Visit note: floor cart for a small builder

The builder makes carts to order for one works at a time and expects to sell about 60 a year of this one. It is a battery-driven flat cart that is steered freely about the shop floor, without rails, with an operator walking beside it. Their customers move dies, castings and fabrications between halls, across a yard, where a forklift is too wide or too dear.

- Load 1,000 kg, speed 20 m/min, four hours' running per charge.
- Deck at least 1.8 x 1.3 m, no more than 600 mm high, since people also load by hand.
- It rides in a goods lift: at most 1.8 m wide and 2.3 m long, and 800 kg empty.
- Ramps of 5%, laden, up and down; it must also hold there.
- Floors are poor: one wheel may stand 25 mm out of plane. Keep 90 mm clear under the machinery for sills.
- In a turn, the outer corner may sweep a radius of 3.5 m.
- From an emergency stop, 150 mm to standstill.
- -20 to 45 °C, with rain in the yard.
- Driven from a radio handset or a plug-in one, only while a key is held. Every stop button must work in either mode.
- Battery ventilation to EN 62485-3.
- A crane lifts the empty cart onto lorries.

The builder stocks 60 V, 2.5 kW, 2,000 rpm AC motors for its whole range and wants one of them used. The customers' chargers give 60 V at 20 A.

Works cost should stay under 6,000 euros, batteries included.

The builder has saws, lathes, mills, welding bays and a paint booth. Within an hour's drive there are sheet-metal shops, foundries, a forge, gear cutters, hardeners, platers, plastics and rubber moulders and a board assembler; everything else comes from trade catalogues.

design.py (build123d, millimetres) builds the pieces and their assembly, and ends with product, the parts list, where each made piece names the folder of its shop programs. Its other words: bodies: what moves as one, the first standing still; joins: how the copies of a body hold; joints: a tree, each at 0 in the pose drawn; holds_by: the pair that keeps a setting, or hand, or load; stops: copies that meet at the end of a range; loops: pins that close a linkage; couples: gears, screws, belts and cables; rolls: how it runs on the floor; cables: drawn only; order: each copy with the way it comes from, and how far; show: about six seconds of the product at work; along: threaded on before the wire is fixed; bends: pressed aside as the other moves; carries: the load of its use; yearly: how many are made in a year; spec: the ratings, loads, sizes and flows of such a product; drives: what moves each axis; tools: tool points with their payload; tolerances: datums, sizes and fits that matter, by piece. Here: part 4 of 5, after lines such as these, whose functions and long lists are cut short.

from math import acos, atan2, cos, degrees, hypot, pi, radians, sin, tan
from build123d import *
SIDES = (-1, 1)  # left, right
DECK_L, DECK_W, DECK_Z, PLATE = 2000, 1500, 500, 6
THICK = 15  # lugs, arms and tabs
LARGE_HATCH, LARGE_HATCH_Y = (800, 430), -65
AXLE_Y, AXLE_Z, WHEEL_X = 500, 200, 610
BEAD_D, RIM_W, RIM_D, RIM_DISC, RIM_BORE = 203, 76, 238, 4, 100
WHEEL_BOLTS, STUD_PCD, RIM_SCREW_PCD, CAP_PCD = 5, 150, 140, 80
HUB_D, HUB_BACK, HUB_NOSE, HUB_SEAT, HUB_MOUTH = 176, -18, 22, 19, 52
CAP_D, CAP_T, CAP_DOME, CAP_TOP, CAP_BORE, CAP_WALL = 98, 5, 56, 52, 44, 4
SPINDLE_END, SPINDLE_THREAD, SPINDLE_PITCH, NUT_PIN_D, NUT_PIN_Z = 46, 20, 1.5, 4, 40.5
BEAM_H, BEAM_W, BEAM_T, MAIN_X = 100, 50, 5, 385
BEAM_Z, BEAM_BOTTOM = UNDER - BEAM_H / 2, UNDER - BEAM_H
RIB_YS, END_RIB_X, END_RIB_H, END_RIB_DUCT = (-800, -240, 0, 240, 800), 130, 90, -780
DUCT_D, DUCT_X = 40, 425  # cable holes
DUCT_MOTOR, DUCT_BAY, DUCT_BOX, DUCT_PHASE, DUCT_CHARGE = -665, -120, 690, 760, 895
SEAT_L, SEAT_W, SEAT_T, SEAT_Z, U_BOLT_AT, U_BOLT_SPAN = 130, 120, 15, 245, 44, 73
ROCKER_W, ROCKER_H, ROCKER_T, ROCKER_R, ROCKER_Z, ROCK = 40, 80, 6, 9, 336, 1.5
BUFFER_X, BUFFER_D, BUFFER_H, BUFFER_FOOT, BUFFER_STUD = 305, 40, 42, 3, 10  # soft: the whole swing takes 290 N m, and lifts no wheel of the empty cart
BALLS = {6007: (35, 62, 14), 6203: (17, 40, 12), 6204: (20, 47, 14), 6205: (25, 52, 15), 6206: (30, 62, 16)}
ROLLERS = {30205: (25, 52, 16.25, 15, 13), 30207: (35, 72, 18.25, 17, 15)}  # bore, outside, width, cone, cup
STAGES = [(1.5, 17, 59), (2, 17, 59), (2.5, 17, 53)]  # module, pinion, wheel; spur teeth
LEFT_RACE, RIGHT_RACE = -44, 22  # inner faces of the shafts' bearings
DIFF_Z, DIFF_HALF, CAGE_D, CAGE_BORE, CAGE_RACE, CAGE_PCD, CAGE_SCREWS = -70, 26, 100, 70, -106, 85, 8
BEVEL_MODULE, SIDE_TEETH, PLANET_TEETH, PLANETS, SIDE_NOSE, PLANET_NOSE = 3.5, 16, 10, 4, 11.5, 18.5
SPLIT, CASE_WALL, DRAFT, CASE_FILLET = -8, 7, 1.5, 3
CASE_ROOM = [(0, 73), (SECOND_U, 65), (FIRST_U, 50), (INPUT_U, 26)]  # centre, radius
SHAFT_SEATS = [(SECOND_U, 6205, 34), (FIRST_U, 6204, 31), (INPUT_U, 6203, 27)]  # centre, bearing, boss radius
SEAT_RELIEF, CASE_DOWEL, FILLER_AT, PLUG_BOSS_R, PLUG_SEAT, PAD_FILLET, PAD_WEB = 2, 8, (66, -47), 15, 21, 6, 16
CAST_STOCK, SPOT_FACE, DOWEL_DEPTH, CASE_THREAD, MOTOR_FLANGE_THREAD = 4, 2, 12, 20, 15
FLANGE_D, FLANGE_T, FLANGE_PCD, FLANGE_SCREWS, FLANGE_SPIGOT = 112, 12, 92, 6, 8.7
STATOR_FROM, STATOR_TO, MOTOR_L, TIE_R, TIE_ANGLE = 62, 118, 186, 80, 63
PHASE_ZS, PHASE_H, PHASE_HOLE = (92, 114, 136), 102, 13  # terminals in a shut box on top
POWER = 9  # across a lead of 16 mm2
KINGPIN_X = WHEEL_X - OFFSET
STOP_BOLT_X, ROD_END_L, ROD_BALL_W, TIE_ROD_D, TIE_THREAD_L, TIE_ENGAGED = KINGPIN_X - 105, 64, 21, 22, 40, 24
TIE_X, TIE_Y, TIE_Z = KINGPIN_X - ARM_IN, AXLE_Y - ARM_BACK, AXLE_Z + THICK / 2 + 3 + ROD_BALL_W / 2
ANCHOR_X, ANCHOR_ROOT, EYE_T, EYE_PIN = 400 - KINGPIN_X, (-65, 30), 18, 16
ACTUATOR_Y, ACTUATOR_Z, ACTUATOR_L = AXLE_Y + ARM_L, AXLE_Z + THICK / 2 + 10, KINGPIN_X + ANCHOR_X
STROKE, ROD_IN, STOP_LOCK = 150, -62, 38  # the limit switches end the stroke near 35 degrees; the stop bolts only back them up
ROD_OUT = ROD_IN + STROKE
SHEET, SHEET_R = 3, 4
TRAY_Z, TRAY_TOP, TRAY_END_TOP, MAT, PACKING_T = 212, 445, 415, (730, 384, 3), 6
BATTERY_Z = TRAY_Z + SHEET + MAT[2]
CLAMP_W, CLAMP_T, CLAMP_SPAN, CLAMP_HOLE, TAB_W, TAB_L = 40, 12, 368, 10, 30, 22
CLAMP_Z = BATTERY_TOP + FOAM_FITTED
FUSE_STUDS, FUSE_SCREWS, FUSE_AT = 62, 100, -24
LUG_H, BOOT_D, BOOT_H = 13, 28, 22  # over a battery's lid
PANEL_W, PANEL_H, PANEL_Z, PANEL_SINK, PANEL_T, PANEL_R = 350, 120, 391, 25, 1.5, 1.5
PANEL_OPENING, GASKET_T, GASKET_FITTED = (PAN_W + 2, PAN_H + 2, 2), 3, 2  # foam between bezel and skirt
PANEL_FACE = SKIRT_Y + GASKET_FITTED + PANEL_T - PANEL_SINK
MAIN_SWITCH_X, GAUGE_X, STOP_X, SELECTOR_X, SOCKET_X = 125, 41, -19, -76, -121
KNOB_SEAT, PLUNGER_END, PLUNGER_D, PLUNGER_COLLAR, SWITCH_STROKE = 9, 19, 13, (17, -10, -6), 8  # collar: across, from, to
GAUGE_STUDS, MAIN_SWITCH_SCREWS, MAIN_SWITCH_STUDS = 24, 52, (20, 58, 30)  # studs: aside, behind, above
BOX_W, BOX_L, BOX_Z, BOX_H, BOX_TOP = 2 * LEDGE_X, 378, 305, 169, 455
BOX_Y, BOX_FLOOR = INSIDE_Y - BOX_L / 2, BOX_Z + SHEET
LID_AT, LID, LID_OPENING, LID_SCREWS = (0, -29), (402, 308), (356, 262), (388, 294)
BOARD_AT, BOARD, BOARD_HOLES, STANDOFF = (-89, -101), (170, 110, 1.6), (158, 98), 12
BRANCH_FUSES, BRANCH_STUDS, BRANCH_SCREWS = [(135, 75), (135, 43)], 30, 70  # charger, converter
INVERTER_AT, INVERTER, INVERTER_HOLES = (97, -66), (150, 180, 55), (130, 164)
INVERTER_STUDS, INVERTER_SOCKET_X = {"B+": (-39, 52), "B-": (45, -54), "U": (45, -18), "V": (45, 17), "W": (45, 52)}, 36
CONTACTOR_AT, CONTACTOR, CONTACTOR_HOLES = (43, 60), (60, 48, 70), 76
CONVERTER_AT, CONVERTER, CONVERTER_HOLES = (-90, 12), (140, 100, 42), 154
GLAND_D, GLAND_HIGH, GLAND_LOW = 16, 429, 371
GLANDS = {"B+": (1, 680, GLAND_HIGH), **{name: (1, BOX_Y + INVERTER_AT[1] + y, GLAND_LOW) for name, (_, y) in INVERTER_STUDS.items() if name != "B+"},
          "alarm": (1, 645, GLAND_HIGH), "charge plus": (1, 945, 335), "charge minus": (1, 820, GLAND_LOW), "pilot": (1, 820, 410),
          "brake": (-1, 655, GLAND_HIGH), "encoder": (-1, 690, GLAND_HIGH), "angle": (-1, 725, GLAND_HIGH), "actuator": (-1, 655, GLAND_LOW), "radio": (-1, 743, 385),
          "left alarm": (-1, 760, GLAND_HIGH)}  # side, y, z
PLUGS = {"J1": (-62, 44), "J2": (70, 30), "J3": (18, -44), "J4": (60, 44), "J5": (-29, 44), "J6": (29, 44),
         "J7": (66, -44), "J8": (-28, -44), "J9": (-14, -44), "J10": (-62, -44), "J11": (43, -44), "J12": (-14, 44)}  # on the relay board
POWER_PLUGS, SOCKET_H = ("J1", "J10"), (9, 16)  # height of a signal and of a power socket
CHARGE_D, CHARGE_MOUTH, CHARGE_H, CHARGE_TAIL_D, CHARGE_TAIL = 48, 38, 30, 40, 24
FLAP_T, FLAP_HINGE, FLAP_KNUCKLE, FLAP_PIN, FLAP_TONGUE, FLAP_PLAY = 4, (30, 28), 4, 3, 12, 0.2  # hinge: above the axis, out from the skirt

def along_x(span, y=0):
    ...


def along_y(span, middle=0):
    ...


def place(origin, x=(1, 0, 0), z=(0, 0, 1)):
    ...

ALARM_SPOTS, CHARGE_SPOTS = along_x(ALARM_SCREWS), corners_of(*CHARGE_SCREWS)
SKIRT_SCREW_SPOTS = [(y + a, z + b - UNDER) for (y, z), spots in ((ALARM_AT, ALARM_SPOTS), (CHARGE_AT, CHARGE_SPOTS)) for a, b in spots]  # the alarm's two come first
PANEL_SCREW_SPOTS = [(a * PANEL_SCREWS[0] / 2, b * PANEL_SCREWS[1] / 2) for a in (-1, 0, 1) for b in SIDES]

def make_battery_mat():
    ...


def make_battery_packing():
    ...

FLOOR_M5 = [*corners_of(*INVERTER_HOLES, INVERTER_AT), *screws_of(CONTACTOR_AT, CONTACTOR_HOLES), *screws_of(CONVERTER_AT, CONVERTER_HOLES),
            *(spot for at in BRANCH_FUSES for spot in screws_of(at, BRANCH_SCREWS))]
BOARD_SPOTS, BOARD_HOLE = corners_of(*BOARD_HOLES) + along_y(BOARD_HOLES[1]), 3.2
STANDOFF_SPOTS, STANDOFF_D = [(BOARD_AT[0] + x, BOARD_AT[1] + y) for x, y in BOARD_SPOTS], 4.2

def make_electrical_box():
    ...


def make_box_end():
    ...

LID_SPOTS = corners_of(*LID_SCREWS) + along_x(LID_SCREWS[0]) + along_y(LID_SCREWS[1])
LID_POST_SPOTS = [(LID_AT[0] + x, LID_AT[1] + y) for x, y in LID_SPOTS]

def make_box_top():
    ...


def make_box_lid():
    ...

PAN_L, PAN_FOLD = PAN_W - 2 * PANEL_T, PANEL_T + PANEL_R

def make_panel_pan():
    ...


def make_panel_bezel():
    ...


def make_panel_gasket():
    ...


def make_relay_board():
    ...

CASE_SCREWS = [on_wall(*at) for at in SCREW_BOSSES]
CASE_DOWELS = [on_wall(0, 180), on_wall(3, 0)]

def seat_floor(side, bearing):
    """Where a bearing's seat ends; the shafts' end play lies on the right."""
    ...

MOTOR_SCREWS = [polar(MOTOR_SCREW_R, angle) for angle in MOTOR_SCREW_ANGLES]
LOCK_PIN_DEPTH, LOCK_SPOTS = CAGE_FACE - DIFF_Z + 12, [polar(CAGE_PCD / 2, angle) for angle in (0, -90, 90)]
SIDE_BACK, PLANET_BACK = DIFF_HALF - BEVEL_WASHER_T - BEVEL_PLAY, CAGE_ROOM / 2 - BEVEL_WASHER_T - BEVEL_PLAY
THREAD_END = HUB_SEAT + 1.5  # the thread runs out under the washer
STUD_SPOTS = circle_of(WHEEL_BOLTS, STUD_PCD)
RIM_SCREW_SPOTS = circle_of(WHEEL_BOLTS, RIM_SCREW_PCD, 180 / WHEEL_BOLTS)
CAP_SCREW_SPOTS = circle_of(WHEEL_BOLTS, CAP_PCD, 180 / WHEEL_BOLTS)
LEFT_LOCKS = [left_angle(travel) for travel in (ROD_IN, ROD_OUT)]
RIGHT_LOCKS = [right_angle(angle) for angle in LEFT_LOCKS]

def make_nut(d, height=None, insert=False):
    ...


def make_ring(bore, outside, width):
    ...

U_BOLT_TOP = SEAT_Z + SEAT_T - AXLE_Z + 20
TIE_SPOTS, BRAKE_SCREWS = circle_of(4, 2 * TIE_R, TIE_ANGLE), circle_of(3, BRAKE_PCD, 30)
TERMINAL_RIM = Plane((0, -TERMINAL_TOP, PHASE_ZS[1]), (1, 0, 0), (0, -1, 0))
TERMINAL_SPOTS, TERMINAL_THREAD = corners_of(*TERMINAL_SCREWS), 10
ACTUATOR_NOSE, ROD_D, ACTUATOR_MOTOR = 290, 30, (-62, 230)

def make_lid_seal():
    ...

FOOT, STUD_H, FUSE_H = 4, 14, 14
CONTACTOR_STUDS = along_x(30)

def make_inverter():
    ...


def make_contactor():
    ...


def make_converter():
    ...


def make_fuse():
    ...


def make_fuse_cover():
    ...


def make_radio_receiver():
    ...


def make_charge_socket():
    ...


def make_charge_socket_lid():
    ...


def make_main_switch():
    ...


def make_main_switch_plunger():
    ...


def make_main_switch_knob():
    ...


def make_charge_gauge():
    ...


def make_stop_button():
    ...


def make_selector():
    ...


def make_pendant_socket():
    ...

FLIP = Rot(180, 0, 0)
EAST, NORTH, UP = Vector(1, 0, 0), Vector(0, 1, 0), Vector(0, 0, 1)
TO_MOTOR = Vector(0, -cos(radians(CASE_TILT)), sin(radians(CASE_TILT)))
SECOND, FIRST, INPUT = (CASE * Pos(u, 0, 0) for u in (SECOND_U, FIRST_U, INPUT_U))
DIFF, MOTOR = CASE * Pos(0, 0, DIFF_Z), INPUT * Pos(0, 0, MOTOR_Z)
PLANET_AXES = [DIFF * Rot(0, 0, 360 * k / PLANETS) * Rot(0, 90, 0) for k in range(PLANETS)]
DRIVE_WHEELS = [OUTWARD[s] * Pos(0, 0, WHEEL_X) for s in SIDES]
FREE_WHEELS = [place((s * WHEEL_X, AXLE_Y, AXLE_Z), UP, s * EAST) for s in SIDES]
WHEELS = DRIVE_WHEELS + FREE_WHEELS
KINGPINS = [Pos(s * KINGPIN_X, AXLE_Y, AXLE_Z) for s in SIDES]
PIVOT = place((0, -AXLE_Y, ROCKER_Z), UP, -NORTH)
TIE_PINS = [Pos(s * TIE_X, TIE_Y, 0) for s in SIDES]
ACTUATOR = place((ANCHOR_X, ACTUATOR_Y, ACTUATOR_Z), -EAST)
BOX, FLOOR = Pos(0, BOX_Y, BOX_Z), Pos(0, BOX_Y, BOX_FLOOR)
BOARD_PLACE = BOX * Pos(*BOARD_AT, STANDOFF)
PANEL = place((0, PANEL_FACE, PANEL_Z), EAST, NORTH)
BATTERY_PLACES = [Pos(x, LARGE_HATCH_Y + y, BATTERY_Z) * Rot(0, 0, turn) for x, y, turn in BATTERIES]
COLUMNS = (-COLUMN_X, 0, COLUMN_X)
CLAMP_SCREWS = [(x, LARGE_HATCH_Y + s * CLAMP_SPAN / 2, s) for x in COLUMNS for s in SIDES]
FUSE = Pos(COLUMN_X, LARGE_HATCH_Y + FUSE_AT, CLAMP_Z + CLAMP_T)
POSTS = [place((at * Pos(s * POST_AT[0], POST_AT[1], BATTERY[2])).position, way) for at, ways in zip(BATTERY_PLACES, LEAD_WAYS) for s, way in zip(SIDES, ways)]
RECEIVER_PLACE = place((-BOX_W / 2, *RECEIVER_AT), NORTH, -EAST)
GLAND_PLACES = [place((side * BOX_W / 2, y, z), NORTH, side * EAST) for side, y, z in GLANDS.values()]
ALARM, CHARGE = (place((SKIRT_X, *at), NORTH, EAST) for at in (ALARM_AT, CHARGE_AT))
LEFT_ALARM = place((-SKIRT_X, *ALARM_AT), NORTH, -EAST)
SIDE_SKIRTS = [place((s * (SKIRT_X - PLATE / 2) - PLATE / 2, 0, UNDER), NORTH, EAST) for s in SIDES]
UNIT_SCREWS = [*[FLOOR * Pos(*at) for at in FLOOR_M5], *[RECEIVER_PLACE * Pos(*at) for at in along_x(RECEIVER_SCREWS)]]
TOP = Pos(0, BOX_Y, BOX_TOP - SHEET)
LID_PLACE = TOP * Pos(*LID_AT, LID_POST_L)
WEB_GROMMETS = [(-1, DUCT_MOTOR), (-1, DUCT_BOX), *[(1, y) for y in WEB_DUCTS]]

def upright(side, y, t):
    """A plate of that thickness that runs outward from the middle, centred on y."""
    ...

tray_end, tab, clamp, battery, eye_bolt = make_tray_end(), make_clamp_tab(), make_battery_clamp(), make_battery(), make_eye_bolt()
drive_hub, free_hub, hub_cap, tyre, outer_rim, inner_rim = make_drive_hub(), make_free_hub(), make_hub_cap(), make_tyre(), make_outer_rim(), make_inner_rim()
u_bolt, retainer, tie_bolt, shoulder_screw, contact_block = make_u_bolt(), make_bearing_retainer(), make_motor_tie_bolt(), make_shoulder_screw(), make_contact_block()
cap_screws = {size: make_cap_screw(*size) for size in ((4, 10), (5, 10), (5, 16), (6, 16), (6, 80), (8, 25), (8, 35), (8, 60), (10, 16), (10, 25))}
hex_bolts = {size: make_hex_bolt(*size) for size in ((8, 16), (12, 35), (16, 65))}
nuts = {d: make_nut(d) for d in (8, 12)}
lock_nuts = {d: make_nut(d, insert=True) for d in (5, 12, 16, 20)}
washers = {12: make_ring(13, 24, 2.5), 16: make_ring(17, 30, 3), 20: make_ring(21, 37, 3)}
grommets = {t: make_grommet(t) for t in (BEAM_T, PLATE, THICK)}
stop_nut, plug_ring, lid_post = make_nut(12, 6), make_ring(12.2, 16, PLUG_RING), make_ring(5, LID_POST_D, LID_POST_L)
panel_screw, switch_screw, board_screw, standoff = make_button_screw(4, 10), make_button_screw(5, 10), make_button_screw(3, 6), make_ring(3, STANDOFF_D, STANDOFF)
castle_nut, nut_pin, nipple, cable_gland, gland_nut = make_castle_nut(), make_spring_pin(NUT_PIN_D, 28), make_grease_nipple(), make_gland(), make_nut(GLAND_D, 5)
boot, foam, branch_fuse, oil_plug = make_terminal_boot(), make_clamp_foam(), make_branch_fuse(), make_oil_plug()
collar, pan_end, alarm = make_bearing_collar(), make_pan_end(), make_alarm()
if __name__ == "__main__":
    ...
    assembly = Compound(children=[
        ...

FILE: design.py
        *[Pos(x, ACTUATOR_Y, AXLE_Z + THICK / 2) * shoulder_screw for x in (ANCHOR_X, -KINGPIN_X)],  # Actuator pin

        *[at * Pos(0, 0, HUB_SEAT) * washers[20] for at in WHEELS],  # Spindle washer
        *[at * Pos(0, 0, HUB_SEAT + 3) * lock_nuts[20] for at in DRIVE_WHEELS],  # Spindle nut
        *[at * Pos(0, 0, HUB_SEAT + 3) * castle_nut for at in FREE_WHEELS],  # Castle nut
        *[at * place((0, -14, NUT_PIN_Z), z=NORTH) * nut_pin for at in FREE_WHEELS],  # Castle nut pin
        *[at * hub_cap for at in WHEELS],  # Hub cap
        *[at * Pos(*spot, HUB_NOSE + CAP_T) * cap_screws[6, 16] for at in WHEELS for spot in CAP_SCREW_SPOTS],  # Hub cap screw
        *[at * Pos(*spot, HUB_BACK) * FLIP * hex_bolts[12, 35] for at in WHEELS for spot in STUD_SPOTS],  # Wheel stud
        *[at * tyre for at in WHEELS],  # Tyre
        *[at * outer_rim for at in WHEELS],  # Outer rim
        *[at * FLIP * inner_rim for at in WHEELS],  # Inner rim
        *[at * Pos(*spot, RIM_DISC) * cap_screws[10, 16] for at in WHEELS for spot in RIM_SCREW_SPOTS],  # Rim screw
        *[at * Pos(*spot, RIM_DISC) * nuts[12] for at in WHEELS for spot in STUD_SPOTS],  # Wheel nut

        Pos(0, LARGE_HATCH_Y, TRAY_Z + SHEET) * make_battery_mat(),  # Battery mat-1
        Pos(0, LARGE_HATCH_Y, BATTERY_Z) * make_battery_packing(),  # Battery packing-1
        *[at * battery for at in BATTERY_PLACES],  # Battery
        *[at * boot for at in POSTS],  # Terminal boot
        *[Pos(x, LARGE_HATCH_Y, CLAMP_Z) * clamp for x in COLUMNS],  # Battery clamp
        *[Pos(x, LARGE_HATCH_Y, CLAMP_Z) * foam for x in COLUMNS],  # Clamp foam
        *[Pos(x, y, CLAMP_Z + CLAMP_T) * cap_screws[8, 25] for x, y, _ in CLAMP_SCREWS],  # Clamp screw
        FUSE * make_fuse(),  # Main fuse-1
        FUSE * make_fuse_cover(),  # Fuse cover-1
        *[FUSE * Pos(*at, FOOT) * cap_screws[5, 10] for at in along_y(FUSE_SCREWS)],  # Fuse screw
        BOX * make_electrical_box(),  # Electrical box-1
        BOX * place((0, -BOX_L / 2, 0), EAST, -NORTH) * make_box_end(),  # Box end-1
        TOP * make_box_top(),  # Box top-1
        *[TOP * Pos(*at) * lid_post for at in LID_POST_SPOTS],  # Lid post
        TOP * Pos(*LID_AT, SHEET) * make_lid_seal(),  # Lid seal-1
        LID_PLACE * make_box_lid(),  # Box lid-1
        *[LID_PLACE * Pos(*at, SHEET) * switch_screw for at in LID_SPOTS],  # Lid screw
        FLOOR * Pos(*INVERTER_AT) * make_inverter(),  # Inverter-1
        FLOOR * Pos(*CONTACTOR_AT) * make_contactor(),  # Contactor-1
        FLOOR * Pos(*CONVERTER_AT) * make_converter(),  # Converter-1
        RECEIVER_PLACE * make_radio_receiver(),  # Radio receiver-1
        *[at * alarm for at in (ALARM, LEFT_ALARM)],  # Alarm
        CHARGE * make_charge_socket(),  # Charge socket-1
        CHARGE * make_charge_socket_lid(),  # Charge socket lid-1
        *[SIDE_SKIRTS[1] * Pos(*at, PLATE + FOOT) * cap_screws[5, 10] for at in SKIRT_SCREW_SPOTS],  # Skirt screw
        *[LEFT_ALARM * Pos(*at, FOOT) * cap_screws[5, 10] for at in ALARM_SPOTS],  # Skirt screw
        FLOOR * Pos(*BRANCH_FUSES[0]) * branch_fuse,  # Charging fuse-1
        FLOOR * Pos(*BRANCH_FUSES[1]) * branch_fuse,  # Control fuse-1
        *[at * Pos(0, 0, FOOT) * cap_screws[5, 16] for at in UNIT_SCREWS],  # Unit screw
        *[at * Pos(0, 0, -SHEET) * FLIP * lock_nuts[5] for at in UNIT_SCREWS],  # Unit nut
        *[BOX * Pos(*at) * standoff for at in STANDOFF_SPOTS],  # Standoff
        BOARD_PLACE * make_relay_board(),  # Relay board-1
        *[BOARD_PLACE * Pos(*at, BOARD[2]) * board_screw for at in BOARD_SPOTS],  # Board screw
        PANEL * Pos(0, 0, -PANEL_T) * make_panel_pan(),  # Panel pan-1
        *[PANEL * place((s * PAN_L / 2, 0, -PANEL_T), (0, s, 0), (s, 0, 0)) * pan_end for s in SIDES],  # Pan end
        PANEL * Pos(0, 0, PANEL_SINK - PANEL_T) * make_panel_bezel(),  # Panel bezel-1
        PANEL * Pos(0, 0, PANEL_SINK - PANEL_T - GASKET_T) * make_panel_gasket(),  # Panel gasket-1
        *[PANEL * Pos(*at, PANEL_SINK) * panel_screw for at in PANEL_SCREW_SPOTS],  # Panel screw
        PANEL * Pos(MAIN_SWITCH_X, 0) * make_main_switch(),  # Main switch-1
        PANEL * Pos(MAIN_SWITCH_X, 0) * make_main_switch_plunger(),  # Main switch plunger-1
        PANEL * Pos(MAIN_SWITCH_X, 0) * make_main_switch_knob(),  # Main switch knob-1
        *[PANEL * Pos(MAIN_SWITCH_X + x, y) * switch_screw for x, y in along_x(MAIN_SWITCH_SCREWS)],  # Switch screw
        PANEL * Pos(GAUGE_X, 0) * make_charge_gauge(),  # Charge gauge-1
        PANEL * Pos(GAUGE_X, 0, -PANEL_T) * FLIP * make_ring(52, 62, 8),  # Gauge nut-1
        PANEL * Pos(STOP_X, 0) * make_stop_button(),  # Emergency stop button-1
        PANEL * Pos(SELECTOR_X, 0) * make_selector(),  # Selector-1
        *[PANEL * Pos(x, 0) * contact_block for x in (STOP_X, SELECTOR_X)],  # Contact block
        PANEL * Pos(SOCKET_X, 0) * make_pendant_socket(),  # Pendant socket-1
        PANEL * Pos(SOCKET_X, 0, -PANEL_T) * FLIP * make_nut(20, 10),  # Socket nut-1
        *[at * cable_gland for at in GLAND_PLACES],  # Cable gland
        *[at * Pos(0, 0, -SHEET) * FLIP * gland_nut for at in GLAND_PLACES],  # Gland nut
        *[place((s * MAIN_X, y, BEAM_Z), NORTH, s * EAST) * grommets[BEAM_T] for s, y in WEB_GROMMETS],  # Web grommet
        *[upright(s, y, PLATE) * Pos(DUCT_X, -BEAM_H / 2) * grommets[PLATE] for s in SIDES for y in RIB_YS[1:-1]],  # Rib grommet
        *[place((s * END_RIB_X - PLATE / 2, END_RIB_DUCT, BEAM_Z), NORTH, EAST) * grommets[PLATE] for s in SIDES],  # Rib grommet
        *[upright(s, end * AXLE_Y, THICK) * Pos(DUCT_X, -BEAM_H / 2) * grommets[THICK] for s in SIDES for end in SIDES],  # Lug grommet
    ])


# ---- Product
def some(piece, *numbers):
    return [f"{piece}-{k}" for k in numbers]


def run(piece, first, last):
    return some(piece, *range(first, last + 1))


def share(piece, k, count):
    """The k-th set of that many copies."""
    return run(piece, count * (k - 1) + 1, count * k)


def made(name, material, finish, **more):
    return {name: {"folder": name.lower().replace(" ", "_"), "material": material, "finish": finish, **more}}


def bought(names, what, finish="zinc steel", **more):
    return {name: {"bought": what, "finish": finish, **more} for name in names.split(", ")}


def thread(male, d, pitch, start, end):
    return {"male": male, "d": d, "pitch": pitch, "from": list(start), "to": list(end)}


def thread_z(male, d, pitch, start, end, spots=((0, 0),)):
    return [thread(male, d, pitch, (*at, start), (*at, end)) for at in spots]


def point(frame, *local):
    return list((frame * Pos(*local)).position) if local else list(frame.position)


def hinge(name, on, moves, frame, axis, **more):
    return {"name": name, "type": "hinge", "on": on, "moves": moves, "at": point(frame), "axis": list(axis), **more}


def joined(how, first, others):
    return [[first, other, how] for other in others]


def paired(how, these, those):
    return [[a, b, how] for a, b in zip(these, those)]


def put(copies, way=None, travel=60):
    copies = [copies] if isinstance(copies, str) else copies
    return {"put": copies} if way is None else {"put": copies, "from": list(way), "travel": travel}


def group(name, *steps):
    return {"group": name, "steps": list(steps)}


def rings(bearing, k):
    return [f"{bearing} bearing inner ring-{k}", f"{bearing} bearing outer ring-{k}"]


def bearings(shaft):
    """Steps that press a shaft's left and right bearing on."""
    return [put(rings(shaft, k), s * EAST, 80) for k, s in HANDS]


def cable(d, finish, *corners, start="frame", leading=1):
    """A cable along corners, each bent to a little over three diameters; its leading points ride on the start body."""
    spots = [Vector(*c) for c in corners]
    ways = [(b - a).normalized() for a, b in zip(spots, spots[1:])]
    through = [(spots[0], ways[0])]
    for corner, before, after in zip(spots[1:], ways, ways[1:]):
        cut = 3.2 * d * tan(radians(before.get_angle(after)) / 2)
        through += [(corner - before * cut, before), (corner + after * cut, after)]
    through.append((spots[-1], ways[-1]))
    return {"d": d, "finish": finish, "through": [[start if k < leading else "frame", list(at), list(way)] for k, (at, way) in enumerate(through)]}


def pole(k, sign, out=6):
    """A point of the lead that leaves a battery's plus or minus post, that far out."""
    return Vector(point(POSTS[2 * k + (sign > 0)], out, 0, LUG_H))


def link(k, *between):
    """From a block's plus to the next one's minus."""
    return cable(POWER, ORANGE, pole(k, 1), *between, pole(k + 1, -1))


def over_clamp(way, y):
    return [(way * s * 30, y, CLAMP_Z + CLAMP_T + POWER) for s in SIDES]


def branch_stud(k, end):
    """The lug on a branch fuse's left or right stud."""
    x, y = BRANCH_FUSES[k]
    return Vector(point(FLOOR, x + end * BRANCH_STUDS / 2, y, FUSE_H + 8))


def gland(name, x):
    """A point on a gland's axis, that far from the cart's middle."""
    side, y, z = GLANDS[name]
    return side * x, y, z


def plug(name, height):
    """From a plug on the relay board, straight up to that height."""
    x, y, z = point(BOARD_PLACE, *PLUGS[name], BOARD[2] + SOCKET_H[name in POWER_PLUGS])
    return (x, y, z), (x, y, height)


def stud(name):
    """The lug on one of the inverter's studs."""
    x, y = INVERTER_STUDS[name]
    return Vector(point(FLOOR, INVERTER_AT[0] + x, INVERTER_AT[1] + y, INVERTER[2] + 8))


def into_inverter(y, height):
    """From that height down into one of the inverter's signal sockets."""
    return (INVERTER_SOCKET_X, y, height), (INVERTER_SOCKET_X, y, BOX_FLOOR + INVERTER[2])


def phase(name, k):
    """From the motor, with slack for the rocking axle, along the right main channel to the inverter."""
    z, (start, bend) = BEAM_Z + 10 * (k - 1), (Vector(point(MOTOR, -out, -PHASE_H, PHASE_ZS[2 - k])) for out in (5, 56))
    return cable(POWER, ORANGE, start, bend, (bend.X, bend.Y, z - 40), (320 - 10 * k, DUCT_MOTOR, z), (DUCT_X + 5, DUCT_MOTOR, z), (DUCT_X + 5, DUCT_PHASE, z), (350 - 8 * k, DUCT_PHASE, z),
                 gland(name, 260), stud(name) + 5 * EAST, start="drive axle", leading=5)


def signal_duct(name, z):
    """Across the end ribs, along the left main channel and up to the box."""
    return (-200, END_RIB_DUCT, z), (-320, DUCT_MOTOR, z), (-DUCT_X, DUCT_MOTOR, z), (-DUCT_X, DUCT_BOX, z), (-340, DUCT_BOX, z), gland(name, 260)


def to_charge_socket(name, aside, above):
    """From the box through the right main beam to a contact of the charging socket."""
    x, y, z = point(CHARGE, aside, above, -CHARGE_TAIL)
    return gland(name, 260), (MAIN_X - 30, y, z), (x, y, z)


def behind(x, depth):
    return x, PANEL_FACE - depth, PANEL_Z


def case_tolerances(side):
    """A half of the gear case is measured from its joint face and its two dowel holes."""
    dowels = [[u, 0, SPLIT + side * DOWEL_DEPTH / 2] for u, _ in CASE_DOWELS]
    seats = [(0, 6007, CAGE_RACE - 7 if side < 0 else RIGHT_RACE + 7), *((u, bearing, seat_floor(side, bearing) - side * 7) for u, bearing, _ in SHAFT_SEATS)]
    return {"general": "ISO 2768-mK", "datums": [[0, CASE_ROOM[0][1] + CASE_WALL / 2, SPLIT], *dowels],
            "features": [*({"at": at, "d": CASE_DOWEL, "size": "H7", "position": 0.04} for at in dowels),
                         *({"at": [u, 0, z], "d": BALLS[bearing][1], "size": "H7", "position": 0.06, "ra": 1.6} for u, bearing, z in seats)]}


def wheel_body(k):
    return [*some("Tyre", k), *some("Outer rim", k), *some("Inner rim", k), *some("Hub cap", k),
            *(c for piece in ("Hub cap screw", "Wheel stud", "Rim screw", "Wheel nut") for c in share(piece, k, WHEEL_BOLTS))]


def drive_wheel_body(k):
    return wheel_body(k) + [f"{HAND[k]} half shaft-1"] + [f"{piece}-{k}" for piece in ("Drive hub", "Hub key", "Side gear", "Wheel bearing inner ring", "Bearing collar", "Spindle washer", "Spindle nut")]


def free_wheel_body(k):
    return wheel_body(k + 2) + [f"{piece}-{k}" for piece in ("Free hub", "Inner bearing cup", "Outer bearing cup", "Hub seal")]


def knuckle_body(k):
    return [f"{piece}-{k}" for piece in ("Knuckle", "Track arm", "Kingpin", "Kingpin lock", "Thrust bearing lower race", "Inner bearing cone", "Outer bearing cone",
                                         "Rod end ball", "Rod end washer", "Rod end bolt", "Rod end nut", "Castle nut", "Castle nut pin")] + [f"Spindle washer-{k + 2}"]


def drive_axle_body():
    """The rocker, and all of the axle that does not turn."""
    counts = {1: ("Rocker", "Pivot sleeve", "Left gear case", "Right gear case", "Case dowel", "Diamond pin", "Breather", "Motor flange", "Input seal", "Left axle tube", "Right axle tube",
                  "Motor terminal cover"),
              2: ("Axle post", "Axle seat", "Pivot bush", "Buffer foot", "Buffer", "Tube flange", "Axle seal", "Bearing housing", "Axle pad", "Pad dowel", "Bearing retainer",
                  *(f"{name} bearing outer ring" for name in ("Input", "First", "Second", "Differential", "Wheel"))),
              3: ("Oil plug", "Motor screw", "Brake screw"), 4: ("Plug washer", "Motor flange screw with thread lock", "Motor tie bolt", "Terminal cover screw", "U-bolt"),
              8: ("U-bolt nut", "Retainer screw with thread lock"), len(CASE_SCREWS): ("Case screw",), 2 * FLANGE_SCREWS: ("Tube screw",)}
    return [copy for count, pieces in counts.items() for piece in pieces for copy in run(piece, 1, count)] + MOTOR_FIXED


def axle_side(k, s):
    """Steps that add one tube, half shaft and hub to the gear case. The seal goes over the spline in plain sight, once the shaft is in its tube."""
    out, hand = s * EAST, HAND[k]
    return [group(f"{hand} tube", group(f"{hand} shaft", put(f"{hand} half shaft-1"), put(rings("Wheel", k), out, 120), put(f"Bearing collar-{k}", out, 100)),
                  put(f"{hand} axle tube-1"), put(f"Axle pad-{k}", UP), put(f"Tube flange-{k}", -out), put(f"Bearing housing-{k}", out), put(f"Pad dowel-{k}", UP),
                  put(f"@{hand} shaft", out, 720), put(f"Bearing retainer-{k}", out, 100), put(share("Retainer screw with thread lock", k, 4), out, 100), put(f"Axle seal-{k}", -out, 130)),
            put(f"@{hand} tube", out, 130), *({"put": share("Tube screw", 2 * k - half, FLANGE_SCREWS // 2), "path": [list(35 * out), list(120 * way * s * UP)]} for half, way in ((1, -1), (0, 1))),
            put(f"Hub key-{k}", TO_MOTOR, 20),
            group(f"{hand} drive hub", put(f"Drive hub-{k}"), put(share("Wheel stud", k, WHEEL_BOLTS), -out)),
            put(f"@{hand} drive hub", out, 100), *hub_end(k, out, put(f"Spindle nut-{k}", out))]


def hub_end(k, out, *nut_steps):
    return [put(f"Spindle washer-{k}", out), *nut_steps, put(f"Hub cap-{k}", out), put(share("Hub cap screw", k, WHEEL_BOLTS), out)]


def steering_side(k, s):
    """Steps that add one knuckle and its hub to the steering beam."""
    out, hand = s * EAST, HAND[k]
    return [group(f"{hand} knuckle", put(f"Knuckle-{k}"), put(f"Track arm-{k}", -NORTH), *[put("Actuator arm-1", NORTH)] * (s < 0),
                  put([f"Thrust bearing lower race-{k}", f"Thrust bearing upper race-{k}"], UP)),
            put(f"@{hand} knuckle", out, 120), put(f"Kingpin-{k}", UP, 130), put(f"Kingpin lock-{k}", NORTH, 160),
            group(f"{hand} free hub", put(f"Free hub-{k}"), put([f"Inner bearing cup-{k}", f"Inner bearing cone-{k}"], -out), put(f"Hub seal-{k}", -out),
                  put(share("Wheel stud", k + 2, WHEEL_BOLTS), -out)),
            put(f"@{hand} free hub", out, 110), put([f"Outer bearing cup-{k}", f"Outer bearing cone-{k}"], out),
            *hub_end(k + 2, out, put(f"Castle nut-{k}", out), put(f"Castle nut pin-{k}", NORTH, 40))]


def wheel_steps(k, s):
    out = s * EAST
    return [group(f"wheel {k}", put(f"Tyre-{k}"), put(f"Inner rim-{k}", -out), put(f"Outer rim-{k}", out), put(share("Rim screw", k, WHEEL_BOLTS), out)),
            put(f"@wheel {k}", out, 300), put(share("Wheel nut", k, WHEEL_BOLTS), out)]


HAND, HANDS = {1: "Left", 2: "Right"}, ((1, -1), (2, 1))
S235, S355, CASE_STEEL = "mild steel S235", "structural steel S355", "case-hardening steel 16MnCr5"
YELLOW, BLACK, BLUE, ORANGE, SHEATH = "#f9bb00 paint", "#151617 paint", "#0a5a96 paint", "#e8590c rubber", "black rubber"
MOTOR_UNIT = "AC induction brake motor 60 V 2.5 kW 2000 rpm 12 N m, with spring-applied brake 24 V 30 W 20 N m, two-channel encoder and thermistor"
MOTOR_FIXED = ["Motor stator-1", "Motor front shield-1", "Motor winding-1", "Motor rear shield-1", "Motor terminal block-1", "Motor rating plate-1", "Motor lead cover-1", *run("Motor bearing outer ring", 1, 2),
               "Phase grommet-1", "Terminal gasket-1", "Brake flange-1", "Brake armature-1", "Brake magnet-1", "Brake coil-1", "Brake release-1", "Encoder-1"]
MOTOR_MOVING = ["Motor rotor-1", *run("Motor bearing inner ring", 1, 2), "Brake disc-1", "Encoder wheel-1"]
ACTUATOR_UNIT = "linear actuator 24 V 10 A 6000 N 16.7 mm/s, 150 stroke, ball screw with load brake, soft start, overload cut-off, limit switches and suppressor"
BEVEL_UNIT = "bevel differential gearbox set, module 3.5, two gears of 16 teeth and four of 10, case-hardened"
BUFFER_UNIT = "rubber-metal buffer 40 x 45 with one stud M8 x 10, 55 Shore A, 100 N/mm"
SWITCH_UNIT = "push-pull main switch ED125, 125 A 80 V"
SOCKET_UNIT = "flange-mounted charging socket 50 A 80 V IP54, shrouded, with two pilot contacts and a sprung lid that latches the plug"
MAIN_FUSE, NJ205 = "ANL fuse 100 A 80 V in holder with cover", "cylindrical roller bearing NJ205, 25 x 52 x 15"
RATIO = STAGES[0][2] * STAGES[1][2] * STAGES[2][2] / (STAGES[0][1] * STAGES[1][1] * STAGES[2][1])
MOTOR_NM, GEAR_EFFICIENCY, TRAVEL_SPEED, PAYLOAD = 12, 0.93, 20_000 / 60, 1000
SWITCH_Y, SWITCH_Z = PANEL_FACE - MAIN_SWITCH_STUDS[1], PANEL_Z + MAIN_SWITCH_STUDS[2] + 8
LIVE_X, LOAD_X = (MAIN_SWITCH_X + s * MAIN_SWITCH_STUDS[0] for s in (1, -1))
FUSE_OUT, FUSE_IN = (Vector(point(FUSE, *at, FUSE_H + 8)) for at in along_y(FUSE_STUDS))
CONTACTOR_IN, CONTACTOR_OUT = (Vector(point(FLOOR * Pos(*CONTACTOR_AT), *at, CONTACTOR[2] + 8)) for at in CONTACTOR_STUDS)
CONVERTER_MINUS, CONVERTER_PLUS = (Vector(point(FLOOR * Pos(*CONVERTER_AT), CONVERTER[0] / 2, y, 22)) for _, y in along_y(24))
CONVERTER_OUT = Vector(point(FLOOR * Pos(*CONVERTER_AT), -CONVERTER[0] / 2, 0, 20))
ALARM_LANE, INSIDE_SCREWS = (DUCT_X - 4, BEAM_Z + 13), len(FLOOR_M5)  # x, z over the other leads in the right channel, and mirrored in the left
SIDE_SKIRT_COPIES = ["Side skirt-1", "Right side skirt-1"]

product = {
    "name": "Trackless electric transfer cart, 1 t",
    "yearly": 60,
    # The radio handset, the pendant and the charger are loose bought units, and are left out.
    "pieces": {
        **{k: v for name in ("Deck", "Side skirt", "Drive end skirt", "Panel end skirt", "Main beam", "Cross beam", "Rib", "Lifting lug", "End rib", "Ledge", "Steering seat", "Pivot hanger",
                             "Axle guide", "Buffer plate", "Battery tray", "Tray end", "Clamp tab", "Electrical box", "Box end", "Box top", "Box lid", "Large hatch", "Small hatch",
                             "Hatch stiffener", "Small hatch stiffener", "Hatch guide") for k, v in made(name, S235, YELLOW).items()},
        **{k: v for name in ("Tube flange", "Left axle tube", "Right axle tube", "Bearing housing", "Axle pad", "Rocker", "Pivot sleeve", "Axle post", "Axle seat", "Steering beam", "Yoke",
                             "Actuator bracket", "Knuckle", "Track arm", "Actuator arm") for k, v in made(name, S355, BLACK).items()},
        **{k: v for name in ("Input shaft", "First layshaft", "Second layshaft", "First gear", "Second gear", "Final gear", "Cross pin", "Short pin", "Kingpin")
           for k, v in made(name, CASE_STEEL, "steel").items()},
        **{k: v for name in ("Motor flange", "Drive hub", "Free hub", "Hub cap") for k, v in made(name, "steel C45", BLACK).items()},
        **{k: v for name in ("Left half shaft", "Right half shaft") for k, v in made(name, "alloy steel 42CrMo4", "blackened steel", threads=thread_z(True, SPINDLE_THREAD, SPINDLE_PITCH, SPINDLE_END, THREAD_END)).items()},
        **made("Left gear case", "cast iron", BLACK), **made("Right gear case", "cast iron", BLACK), **made("Differential cage", "steel C45", "steel"),
        **made("Spider", "steel C45", "steel"), **made("Tie rod", "steel C45", "zinc steel"), **made("Pivot pin", "alloy steel 42CrMo4", "blackened steel"),
        **made("Kingpin bush", "phosphor bronze", "bronze"), **made("Pivot bush", "phosphor bronze", "bronze"),
        **made("Kingpin cap", S235, "zinc steel"), **made("Keeper plate", S235, "zinc steel"), **made("Bearing retainer", S235, "zinc steel"), **made("Battery clamp", S235, BLACK),
        **made("Battery mat", "rubber NBR", "black rubber"), **made("Battery packing", "rubber NBR", "black rubber"),
        **made("Panel pan", "steel DC01", BLUE), **made("Panel bezel", "steel DC01", BLUE), **made("Relay board", "FR4", "green"),
        **made("Pan end", "steel DC01", BLUE), **made("Panel gasket", "foam", "black foam"), **made("Right side skirt", S235, YELLOW), **made("Bearing collar", "alloy steel 42CrMo4", "blackened steel"),

        **bought("Motor front shield", MOTOR_UNIT, "aluminium", material="aluminium A380", grams=1500, threads=thread_z(False, 8, 1.25, 0, 18, MOTOR_SCREWS) + thread_z(False, 6, 1, 0, 26, TIE_SPOTS)),
        **bought("Motor rear shield", MOTOR_UNIT, "aluminium", material="aluminium A380", grams=1550, threads=thread_z(False, 6, 1, MOTOR_L, MOTOR_L - 15, BRAKE_SCREWS)),
        **bought("Motor stator", MOTOR_UNIT, BLACK, grams=5800), **bought("Motor winding", MOTOR_UNIT, "copper", material="copper", grams=2300),
        **bought("Motor terminal block", MOTOR_UNIT, "black plastic", grams=200,
                 threads=[thread(False, 4, 0.7, *(TERMINAL_RIM.from_local_coords((*at, -depth)) for depth in (0, TERMINAL_THREAD))) for at in TERMINAL_SPOTS]),
        **bought("Motor terminal cover", MOTOR_UNIT, "black plastic", grams=16), **bought("Phase grommet, Terminal gasket", MOTOR_UNIT, "black rubber", material="rubber EPDM", grams=2),
        **bought("Motor rating plate, Motor lead cover", MOTOR_UNIT, "aluminium", grams=6),
        **bought("Motor tie bolt", "tie bolt M6 x 156", grams=38, threads=thread_z(True, 6, 1, 8, 38)), **bought("Motor rotor", MOTOR_UNIT, "steel", grams=4700),
        **bought("Motor bearing inner ring", MOTOR_UNIT, "steel", grams=45), **bought("Motor bearing outer ring", MOTOR_UNIT, "steel", grams=85),
        **bought("Brake flange", MOTOR_UNIT, BLACK, grams=1100), **bought("Brake disc", MOTOR_UNIT, "#6b5a45 plastic", grams=200), **bought("Brake armature", MOTOR_UNIT, grams=880),
        **bought("Brake magnet", MOTOR_UNIT, BLACK, grams=3100), **bought("Brake coil", MOTOR_UNIT, "copper", material="copper", grams=700), **bought("Brake release", MOTOR_UNIT, grams=150),
        **bought("Brake screw", "ISO4762 M6x80"), **bought("Encoder", MOTOR_UNIT, "black plastic", grams=60), **bought("Encoder wheel", MOTOR_UNIT, "steel", grams=60),
        **bought("Side gear", BEVEL_UNIT, "steel", grams=190), **bought("Planet gear", BEVEL_UNIT, "steel", grams=55),
        **bought("Side gear washer", "bronze thrust washer 32 x 54 x 1.5", "bronze", material="phosphor bronze", grams=19),
        **bought("Planet washer", "bronze thrust washer 12 x 24 x 1.5", "bronze", material="phosphor bronze", grams=4),
        **bought("Buffer", BUFFER_UNIT, "black rubber", material="rubber NR", grams=60), **bought("Buffer foot", BUFFER_UNIT, grams=33, threads=thread_z(True, 8, 1.25, 0, -BUFFER_STUD)),
        **bought("Steering actuator", ACTUATOR_UNIT, "#3a3d40 paint", grams=4200), **bought("Actuator rod", ACTUATOR_UNIT, "chrome", grams=900),
        **bought("Steering potentiometer", "rotary potentiometer 5 kOhm, sealed, blade drive", "black plastic", grams=45),
        **bought("Potentiometer shaft", "rotary potentiometer 5 kOhm, sealed, blade drive", "steel", grams=10),
        **bought("Tyre", "solid rubber tyre 4.00-8", "#1d1e20 rubber", material="rubber NR", grams=11000),
        **bought("Outer rim", "split rim 3.00D-8, outer half", BLACK, grams=1850),
        **bought("Inner rim", "split rim 3.00D-8, inner half with weld nuts", BLACK, grams=1900, threads=thread_z(False, 10, 1.5, 0, RIM_DISC + 8, RIM_SCREW_SPOTS)),

        **{k: v for name, number in (("Input", 6203), ("First", 6204)) for k, v in bought(f"{name} bearing inner ring, {name} bearing outer ring", f"BEARING {number}", "steel").items()},
        **bought("Second bearing inner ring", NJ205, "steel", grams=45), **bought("Second bearing outer ring", NJ205, "steel", grams=95),
        **bought("Differential bearing inner ring, Differential bearing outer ring", "ball bearing 6007, 35 x 62 x 14", "steel", grams=78),
        **bought("Wheel bearing inner ring, Wheel bearing outer ring", "ball bearing 6206-2RS, 30 x 62 x 16", "steel", grams=100),
        **{k: v for name, number, cone, cup in (("Inner", 30207, 215, 110), ("Outer", 30205, 100, 55)) for ring, grams in (("cone", cone), ("cup", cup))
           for k, v in bought(f"{name} bearing {ring}", "tapered roller bearing {}, {} x {} x {}".format(number, *ROLLERS[number]), "steel", grams=grams).items()},
        **bought("Thrust bearing lower race, Thrust bearing upper race", "thrust ball bearing 51105, 25 x 42 x 11", "steel", grams=28),
        **bought("Rod end", "rod end PHS16, ISO 12240-4 series K", grams=170, threads=[thread(False, 16, 2, (ROD_END_L, 0, 0), (ROD_END_L - 28, 0, 0))]), **bought("Rod end ball", "rod end PHS16, ISO 12240-4 series K", "steel", grams=50),
        **bought("Input seal", "lip seal 16 x 30 x 7", "black rubber", material="rubber NBR", grams=7), **bought("Axle seal", "lip seal 30 x 42 x 7", "black rubber", material="rubber NBR", grams=10),
        **bought("Hub seal", "lip seal 45 x 72 x 7", "black rubber", material="rubber NBR", grams=30),
        **bought("Input key", "parallel key DIN 6885 A 5 x 5 x 22", "steel", grams=4), **bought("Gear key", "parallel key DIN 6885 A 8 x 7 x 22", "steel", grams=9),
        **bought("Hub key", "parallel key DIN 6885 A 8 x 7 x 32", "steel", grams=13),
        **bought("Cross pin lock", "spring pin ISO 8752, 5 x 40", "blackened steel", grams=4), **bought("Kingpin lock", "spring pin ISO 8752, 8 x 55", "blackened steel", grams=13),
        **bought("Breather", "breather plug M12 x 1.5", "brass", grams=30, threads=thread_z(True, 12, 1.5, 0, -12)),
        **bought("Oil plug", "magnetic screw plug DIN 908 M12 x 1.5", grams=13, threads=thread_z(True, 12, 1.5, 0, -12)),
        **bought("Plug washer", "sealing ring DIN 7603 A 12 x 16", "copper", material="copper", grams=1),

        **bought("Grease nipple", "grease nipple DIN 71412 A M8 x 1", grams=4, threads=thread_z(True, 8, 1, 0, -5.5)),
        **bought("Castle nut", "castle nut DIN 935 M20 x 1.5", grams=70, threads=thread_z(False, SPINDLE_THREAD, SPINDLE_PITCH, 0, 22)),
        **bought("Castle nut pin", "spring pin ISO 8752, 4 x 28", "blackened steel", grams=2),
        **bought("U-bolt", "axle U-bolt M12 for 60 tube, grade 8.8", grams=240, threads=thread_z(True, 12, 1.75, U_BOLT_TOP, U_BOLT_TOP - 40, along_y(U_BOLT_SPAN))),
        **bought("Eye bolt", "eye bolt DIN 580 M8", grams=55, threads=thread_z(True, 8, 1.25, 0, -13)),
        **bought("Actuator pin", "shoulder screw ISO 7379, 16 x 20, M12, thread lock", "blackened steel", grams=80, threads=thread_z(True, 12, 1.75, 0, -18)),
        **bought("Diamond pin", "diamond locating pin 8 x 20", "steel", grams=7), **bought("Case dowel", "ISO2338 8x20", "steel"), **bought("Pad dowel", "ISO2338 10x24", "steel"),
        **bought("Standoff", "STANDOFF M3x12"), **bought("Lid post", "STANDOFF M5x10"),
        # Every screw in a tapped hole of the axles and the battery bay, wheel studs included, is set with medium thread lock.
        **bought("Kingpin cap screw", "ISO4762 M4x10"), **bought("Fuse screw, Skirt screw", "ISO4762 M5x10"), **bought("Unit screw", "ISO4762 M5x16"),
        **bought("Motor flange screw with thread lock, Retainer screw with thread lock, Hub cap screw", "ISO4762 M6x16", "blackened steel"),
        **bought("Motor screw, Clamp screw", "ISO4762 M8x25"),
        **bought("Cage screw", "ISO4762 M8x35", "blackened steel"), **bought("Case screw", "ISO4762 M8x60", "blackened steel"),
        **bought("Rim screw", "ISO4762 M10x16", "blackened steel"), **bought("Tube screw", "ISO4762 M10x25", "blackened steel"),
        **bought("Keeper screw", "ISO4017 M8x16"), **bought("Wheel stud, Stop bolt, Seat screw", "ISO4017 M12x35"), **bought("Rod end bolt", "ISO4017 M16x65"),
        **bought("Board screw", "ISO7380 M3x6"), **bought("Panel screw, Terminal cover screw", "ISO7380 M4x10"), **bought("Switch screw", "ISO7380 M5x10", "blackened steel"), **bought("Lid screw", "ISO7380 M5x10"),
        **bought("Eye nut", "ISO4032 M8"), **bought("Wheel nut", "ISO4032 M12"), **bought("Stop nut", "ISO4035 M12"), **bought("Tie rod nut", "ISO4035 M16"), **bought("Socket nut", "ISO4035 M20x1.5"),
        **bought("Unit nut", "ISO7040 M5"), **bought("U-bolt nut", "ISO7040 M12"), **bought("Rod end nut", "ISO7040 M16"), **bought("Spindle nut", "ISO10511 M20x1.5"),
        **bought("Seat washer", "ISO7089 M12"), **bought("Rod end washer", "ISO7089 M16"), **bought("Spindle washer", "ISO7089 M20"),
        **{k: v for name, t in (("Web", BEAM_T), ("Rib", PLATE), ("Lug", THICK))
           for k, v in bought(f"{name} grommet", f"cable grommet for a {DUCT_D} hole in {t} plate", "black rubber", material="rubber EPDM", grams=8 + t).items()},

        **bought("Battery", "sealed lead-acid battery 12 V 80 Ah with two handles", "#2b2f33 plastic", material="ABS", grams=24000),
        **bought("Terminal boot", "battery terminal boot, 22", "#d0202a rubber", material="rubber EPDM", grams=8),
        **bought("Clamp foam", "self-adhesive EPDM foam strip 30 x 12", "black foam", material="foam", grams=18),
        **bought("Lid seal", "self-adhesive EPDM foam strip 10 x 10", "black foam", material="foam", grams=20),
        **bought("Main fuse", MAIN_FUSE, "black plastic", material="PBT-GF30 V0", grams=130), **bought("Fuse cover", MAIN_FUSE, "clear", material="PC V0", grams=10),
        **bought("Charging fuse", "bolt-down fuse 30 A 80 V in holder", "black plastic", material="PBT-GF30 V0", grams=50),
        **bought("Control fuse", "bolt-down fuse 20 A 80 V in holder", "black plastic", material="PBT-GF30 V0", grams=50),
        **bought("Cable gland", "GLAND M16", "grey plastic"),
        **bought("Gland nut", "gland lock nut M16 x 1.5", "grey plastic", material="PA6", grams=2, threads=thread_z(False, GLAND_D, 1.5, 0, 5)),
        **bought("Inverter", "AC motor controller 60 V 200 A with key switch input, precharge, weld check, stopping ramp, contactor and brake drivers, encoder and steering angle inputs",
                 "aluminium", grams=2300),
        **bought("Contactor", "DC contactor 100 A 80 V, coil 24 V 10 W", "black plastic", grams=480),
        **bought("Converter", "DC-DC converter 60 V to 24 V 30 A, common minus, with input fuse", "aluminium", grams=900),
        **bought("Radio receiver", "radio remote control receiver 24 V 3 W with aerial, link contact and separate stop contact", "#e8590c plastic", material="ABS", grams=380),
        **bought("Alarm", "sound and light alarm 24 V 5 W", "#d0202a plastic", material="PC", grams=150),
        **bought("Charge socket", SOCKET_UNIT, "grey plastic", material="PC V0", grams=120), **bought("Charge socket lid", SOCKET_UNIT, "grey plastic", material="PC V0", grams=12),
        **bought("Main switch", SWITCH_UNIT, "black plastic", material="PBT-GF30 V0", grams=390, threads=thread_z(False, 5, 0.8, -PANEL_T, -PANEL_T - 12, along_x(MAIN_SWITCH_SCREWS))),
        **bought("Main switch plunger", SWITCH_UNIT, grams=30, threads=thread_z(True, 10, 1.5, PLUNGER_END, KNOB_SEAT)),
        **bought("Main switch knob", "mushroom knob 58 for main switch", "#e0102a plastic", material="PA6", grams=45, threads=thread_z(False, 10, 1.5, KNOB_SEAT, PLUNGER_END + 2)),
        **bought("Charge gauge", "battery charge gauge 60 V, 52 round", "black plastic", material="ABS", grams=70, threads=thread_z(True, 52, 2, 0, -45)),
        **bought("Gauge nut", "ring nut M52 x 2", "black plastic", material="ABS", grams=8, threads=thread_z(False, 52, 2, 0, 8)),
        **bought("Emergency stop button", "twist-release emergency stop button, 22 mm", "#f0304a plastic", material="PA6", grams=40, threads=thread_z(True, 22, 1.5, 0, -16)),
        **bought("Selector", "two-position selector, 22 mm", "black plastic", material="PA6", grams=25, threads=thread_z(True, 22, 1.5, 0, -16)),
        **bought("Contact block", "switch contact block 24 V 10 A with M22 collar", "black plastic", material="PA6 V0", grams=30, threads=thread_z(False, 22, 1.5, -PANEL_T, -PANEL_T - 17)),
        **bought("Pendant socket", "circular socket, 12 female contacts 3 A, M20", "#3a3d40 paint", material="zinc", grams=35, threads=thread_z(True, 20, 1.5, 0, -18)),
    },
    "bodies": {
        "frame": ["Deck-1"],
        "drive axle": drive_axle_body(),
        "differential": ["Final gear-1", "Differential cage-1", *run("Cage screw", 1, CAGE_SCREWS), "Cross pin-1", *run("Short pin", 1, 2), "Spider-1", *run("Cross pin lock", 1, len(LOCK_SPOTS)),
                         *run("Side gear washer", 1, 2), *run("Planet washer", 1, PLANETS), *run("Differential bearing inner ring", 1, 2)],
        **{f"planet {k}": [f"Planet gear-{k}"] for k in range(1, PLANETS + 1)},
        "second layshaft": ["Second layshaft-1", "Second gear-1", "Gear key-2", *run("Second bearing inner ring", 1, 2)],
        "first layshaft": ["First layshaft-1", "First gear-1", "Gear key-1", *run("First bearing inner ring", 1, 2)],
        "rotor": ["Input shaft-1", "Input key-1", *run("Input bearing inner ring", 1, 2), *MOTOR_MOVING],
        "left drive wheel": drive_wheel_body(1), "right drive wheel": drive_wheel_body(2),
        "left knuckle": knuckle_body(1) + ["Actuator arm-1", "Actuator pin-2", "Potentiometer shaft-1"], "right knuckle": knuckle_body(2),
        "left free wheel": free_wheel_body(1), "right free wheel": free_wheel_body(2),
        "tie rod": ["Tie rod-1", *run("Rod end", 1, 2), *run("Tie rod nut", 1, 2)],
        "actuator": ["Steering actuator-1"], "actuator rod": ["Actuator rod-1"],
        "main switch knob": ["Main switch plunger-1", "Main switch knob-1"], "socket lid": ["Charge socket lid-1"],
    },
    "joins": [
        # MAG fillet welds, stitched along the deck; the electrical box's seams are continuous
        *joined("weld", "Deck-1", [*run("Main beam", 1, 2), *run("Cross beam", 1, 5), *run("Rib", 1, 10), *run("Lifting lug", 1, 4), *run("End rib", 1, 2), *run("Ledge", 1, 4),
                                   *SIDE_SKIRT_COPIES, "Drive end skirt-1", "Panel end skirt-1"]),
        *(j for k in (1, 2) for j in [
            *joined("weld", f"Main beam-{k}", [*run("Cross beam", 1, 5), *share("Rib", k, 5), *share("Lifting lug", k, 2), f"Steering seat-{k}", f"Tray end-{k}", "Drive end skirt-1", "Panel end skirt-1"]),
            *joined("weld", SIDE_SKIRT_COPIES[k - 1], [*share("Rib", k, 5), *share("Lifting lug", k, 2), "Drive end skirt-1", "Panel end skirt-1"]),
            *joined("weld", f"End rib-{k}", ["Cross beam-1", "Drive end skirt-1"]), ["Cross beam-5", f"Steering seat-{k}", "weld"],
            *joined("weld", "Battery tray-1", [f"Cross beam-{k + 2}", f"Tray end-{k}"]), ["Electrical box-1", f"Ledge-{k}", "weld"],
            *joined("weld", f"Cross beam-{k}", [f"Pivot hanger-{k}", *run("Axle guide", 1, 2), *run("Buffer plate", 1, 2)]), *joined("weld", f"Pivot hanger-{k}", run("Axle guide", 1, 2)),
            *joined("weld", f"{HAND[k]} axle tube-1", [f"Tube flange-{k}", f"Bearing housing-{k}", f"Axle pad-{k}"]),
            ["Rocker-1", f"Axle post-{k}", "weld"], *joined("weld", "Steering beam-1", [f"Yoke-{k}", f"Axle post-{k + 2}"]), [f"Knuckle-{k}", f"Track arm-{k}", "weld"],
            [f"Tube flange-{k}", f"Axle seal-{k}", "press"], [f"Axle pad-{k}", f"Pad dowel-{k}", "press"], [f"Steering seat-{k}", f"Pad dowel-{k + 2}", "press"],
            ["Pivot sleeve-1", f"Pivot bush-{k}", "press"], *joined("press", f"Yoke-{k}", share("Kingpin bush", k, 2)),
            *joined("press", f"{HAND[k]} half shaft-1", [f"Wheel bearing inner ring-{k}", f"Bearing collar-{k}", f"Drive hub-{k}"]), *joined("press", f"Knuckle-{k}", [f"Kingpin lock-{k}", f"Castle nut pin-{k}"]),
            *joined("press", f"Free hub-{k}", [f"Inner bearing cup-{k}", f"Outer bearing cup-{k}", f"Hub seal-{k}"])]),
        *paired("weld", run("Axle post", 1, 4), run("Axle seat", 1, 4)), *joined("weld", "Battery tray-1", run("Clamp tab", 1, 6)),
        *joined("weld", "Electrical box-1", ["Box end-1", "Box top-1", "Panel end skirt-1"]), *joined("weld", "Box top-1", ["Box end-1", "Panel end skirt-1"]),
        *joined("weld", "Large hatch-1", run("Hatch stiffener", 1, 2) + run("Hatch guide", 1, 2)), *joined("weld", "Small hatch-1", run("Small hatch stiffener", 1, 2) + run("Hatch guide", 3, 4)),
        ["Rocker-1", "Pivot sleeve-1", "weld"], ["Steering beam-1", "Actuator bracket-1", "weld"], ["Knuckle-1", "Actuator arm-1", "weld"],
        *joined("weld", "Panel pan-1", ["Panel bezel-1", *run("Pan end", 1, 2)]), *joined("weld", "Panel bezel-1", run("Pan end", 1, 2)),  # TIG, continuous
        ["Panel bezel-1", "Panel gasket-1", "glue"],  # self-adhesive
        *paired("glue", run("Buffer", 1, 2), run("Buffer foot", 1, 2)),  # bonded by their maker
        ["Box top-1", "Lid seal-1", "glue"], *joined("press", "Box top-1", run("Lid post", 1, len(LID_SPOTS))),
        *joined("glue", "Battery mat-1", ["Battery tray-1", "Battery packing-1"]),  # contact adhesive
        *paired("glue", run("Battery clamp", 1, 3), run("Clamp foam", 1, 3)), *(j for k in range(1, 6) for j in joined("press", f"Battery-{k}", share("Terminal boot", k, 2))),
        *joined("rests", "Large hatch-1", [*run("Main beam", 1, 2), *run("Cross beam", 3, 4)]), *joined("rests", "Small hatch-1", run("Ledge", 1, 4)),
        # The gear case's joint face and its three flanges are closed with liquid gasket, which is too thin to draw
        *joined("press", "Input shaft-1", run("Input bearing inner ring", 1, 2)), *joined("press", "First layshaft-1", ["First gear-1", *run("First bearing inner ring", 1, 2)]),
        *joined("press", "Second layshaft-1", ["Second gear-1", *run("Second bearing inner ring", 1, 2)]),
        *paired("press", ["Differential cage-1", "Final gear-1"], run("Differential bearing inner ring", 1, 2)), *joined("press", "Differential cage-1", run("Cross pin lock", 1, len(LOCK_SPOTS))),
        *joined("press", "Left gear case-1", ["Case dowel-1", "Diamond pin-1"]), ["Motor flange-1", "Input seal-1", "press"],
        *paired("press", run("Tyre", 1, 4) * 2, run("Outer rim", 1, 4) + run("Inner rim", 1, 4)), *joined("press", "Electrical box-1", run("Standoff", 1, len(BOARD_SPOTS))),
    ],
    "joints": [
        hinge("axle rock", "frame", "drive axle", PIVOT, NORTH, range=[-ROCK, ROCK], holds_by="load"),  # an uneven floor moves it
        hinge("travel", "drive axle", "differential", DIFF, EAST), hinge("second layshaft", "drive axle", "second layshaft", SECOND, EAST),
        hinge("first layshaft", "drive axle", "first layshaft", FIRST, EAST), hinge("motor", "drive axle", "rotor", INPUT, EAST),
        *(hinge(f"{HAND[k].lower()} half shaft", "differential", f"{HAND[k].lower()} drive wheel", DIFF * Pos(0, 0, s * DIFF_HALF), EAST) for k, s in HANDS),
        *(hinge(f"planet {k}", "differential", f"planet {k}", at * Pos(0, 0, PLANET_BACK - 5), Plane(at).z_dir) for k, at in enumerate(PLANET_AXES, 1)),
        hinge("left kingpin", "frame", "left knuckle", KINGPINS[0], UP, range=LEFT_LOCKS), hinge("right kingpin", "frame", "right knuckle", KINGPINS[1], UP, range=RIGHT_LOCKS),
        hinge("left free wheel", "left knuckle", "left free wheel", FREE_WHEELS[0], EAST), hinge("right free wheel", "right knuckle", "right free wheel", FREE_WHEELS[1], EAST),
        hinge("tie rod", "left knuckle", "tie rod", TIE_PINS[0] * Pos(0, 0, TIE_Z), UP), hinge("actuator swing", "frame", "actuator", ACTUATOR, UP),
        {"name": "steer", "type": "slide", "on": "actuator", "moves": "actuator rod", "at": point(ACTUATOR, ACTUATOR_NOSE, 0, 0), "axis": list(-EAST), "range": [ROD_IN, ROD_OUT]},
        {"name": "main switch", "type": "slide", "on": "frame", "moves": "main switch knob", "at": point(PANEL, MAIN_SWITCH_X, 0, PLUNGER_COLLAR[2]), "axis": list(NORTH),
         "range": [-SWITCH_STROKE, 0], "holds_by": ["Main switch-1", "Main switch plunger-1"]},
        hinge("socket lid", "frame", "socket lid", CHARGE * Pos(0, *FLAP_HINGE), -NORTH, range=[0, 90], holds_by="hand"),
    ],
    "loops": [{"between": ["tie rod", "right knuckle"], "at": [TIE_X, TIE_Y, TIE_Z], "axis": list(UP)},
              {"between": ["actuator rod", "left knuckle"], "at": [-KINGPIN_X, ACTUATOR_Y, ACTUATOR_Z], "axis": list(UP)}],
    "stops": [{"joint": "axle rock", "at": -s * ROCK, "between": ["Rocker-1", f"Axle guide-{k}"]} for k, s in HANDS],
    "bends": [[f"Buffer-{k}", f"Buffer plate-{k}"] for k in (1, 2)],
    "couples": [
        {"follows": "second layshaft", "drive": "travel", "ratio": -STAGES[2][2] / STAGES[2][1], "between": ["Second layshaft-1", "Final gear-1"]},
        {"follows": "first layshaft", "drive": "second layshaft", "ratio": -STAGES[1][2] / STAGES[1][1], "between": ["First layshaft-1", "Second gear-1"]},
        {"follows": "motor", "drive": "first layshaft", "ratio": -STAGES[0][2] / STAGES[0][1], "between": ["Input shaft-1", "First gear-1"]},
        # Running straight, both half shafts turn with the cage; in a bend one gains what the other loses.
        *({"follows": f"planet {k}", "drive": "left half shaft", "ratio": SIDE_TEETH / PLANET_TEETH, "between": [f"Planet gear-{k}", "Side gear-1"]} for k in range(1, PLANETS + 1)),
        {"follows": "right half shaft", "drive": "planet 2", "ratio": -PLANET_TEETH / SIDE_TEETH, "between": ["Side gear-2", "Planet gear-2"]},
    ],
    "drives": [
        {"joint": "travel", "by": ["Motor stator-1", "Motor rotor-1"], "rated": round(MOTOR_NM * RATIO * GEAR_EFFICIENCY), "peak": round(2 * MOTOR_NM * RATIO * GEAR_EFFICIENCY),
         "speed": round(degrees(TRAVEL_SPEED / AXLE_Z), 1), "brake": True},
        {"joint": "steer", "by": ["Steering actuator-1", "Actuator rod-1"], "rated": 6000, "peak": 7500, "speed": 16.7, "brake": True},
    ],
    "rolls": {"along": list(-NORTH), "wheels": [["travel", "Tyre-1"], ["travel", "Tyre-2"], ["left free wheel", "Tyre-3"], ["right free wheel", "Tyre-4"]], "driven_by": "travel"},
    "tools": [{"on": "Deck-1", "at": [0, 200, DECK_Z], "payload_kg": PAYLOAD}],
    "carries": [{"on": ["Deck-1"], "newtons": 9.81 * PAYLOAD}],
    # 60 V: five 12 V 80 Ah blocks, 100 A fuse, main switch, contactor, inverter; 50 A rated and 95 A peak on 16 mm2. The return is insulated from the frame.
    # The charging socket takes 20 A through a 30 A fuse ahead of the main switch; converter, charge gauge and the inverter's key switch input share a 20 A fuse behind it.
    # By that input the inverter charges its capacitors and tests the contactor for a weld, before it closes it.
    # 24 V: converter, 30 A, into the relay board at J1; fuses F1 15 A for all, F2 2 A for stop chain and handsets, F3 3 A for brake and alarms.
    # Traction motor: inverter U, V, W on 16 mm2. Its encoder and thermistor, and the steering potentiometer, go to the inverter; J11 gives it enable, direction and slow.
    # Brake, 1.3 A, at J8 and contactor coil, 0.4 A, at J7: their plus comes through the stop chain, their minus from the inverter's drivers by J11.
    # So the brake lifts only once the motor has torque, and falls after the stopping ramp, at a fault of the inverter, or when the chain opens.
    # Both coils are clamped at 33 V, not by a plain diode, so that the brake grips about 65 ms after a stop: 22 mm of coasting and 25 of braking.
    # Alarms, 0.2 A each: relay K2 by J9 and J12. Steering actuator, 10 A: relays K3 and K4 by J10. K5 feeds brake, alarms and actuator.
    # Stop chain, all in series and ahead of the selector: stop button J2, relay K6, which the charger's plug opens by J3, the pendant's stop J6 and the radio's stop J5.
    # Relay K7 bridges the pendant's stop only while no pendant is plugged in; the receiver is always powered. So every stop works in either mode.
    # The selector J4 then feeds the chosen handset's keys through the radio's link contact or the second pole of the pendant's stop. That feeds the latch K1, and that K5.
    "cables": [
        link(0, pole(0, 1, 40), *over_clamp(-1, pole(0, 1).Y), pole(1, -1, 40)), link(1), link(2, pole(2, 1, pole(2, 1, 0).Y - pole(3, -1).Y)),
        link(3, pole(3, 1, 40), *over_clamp(1, LARGE_HATCH_Y), pole(4, -1, 70)),
        cable(POWER, ORANGE, pole(4, 1), pole(4, 1, 50), FUSE_IN + 60 * EAST, FUSE_IN + 5 * EAST),
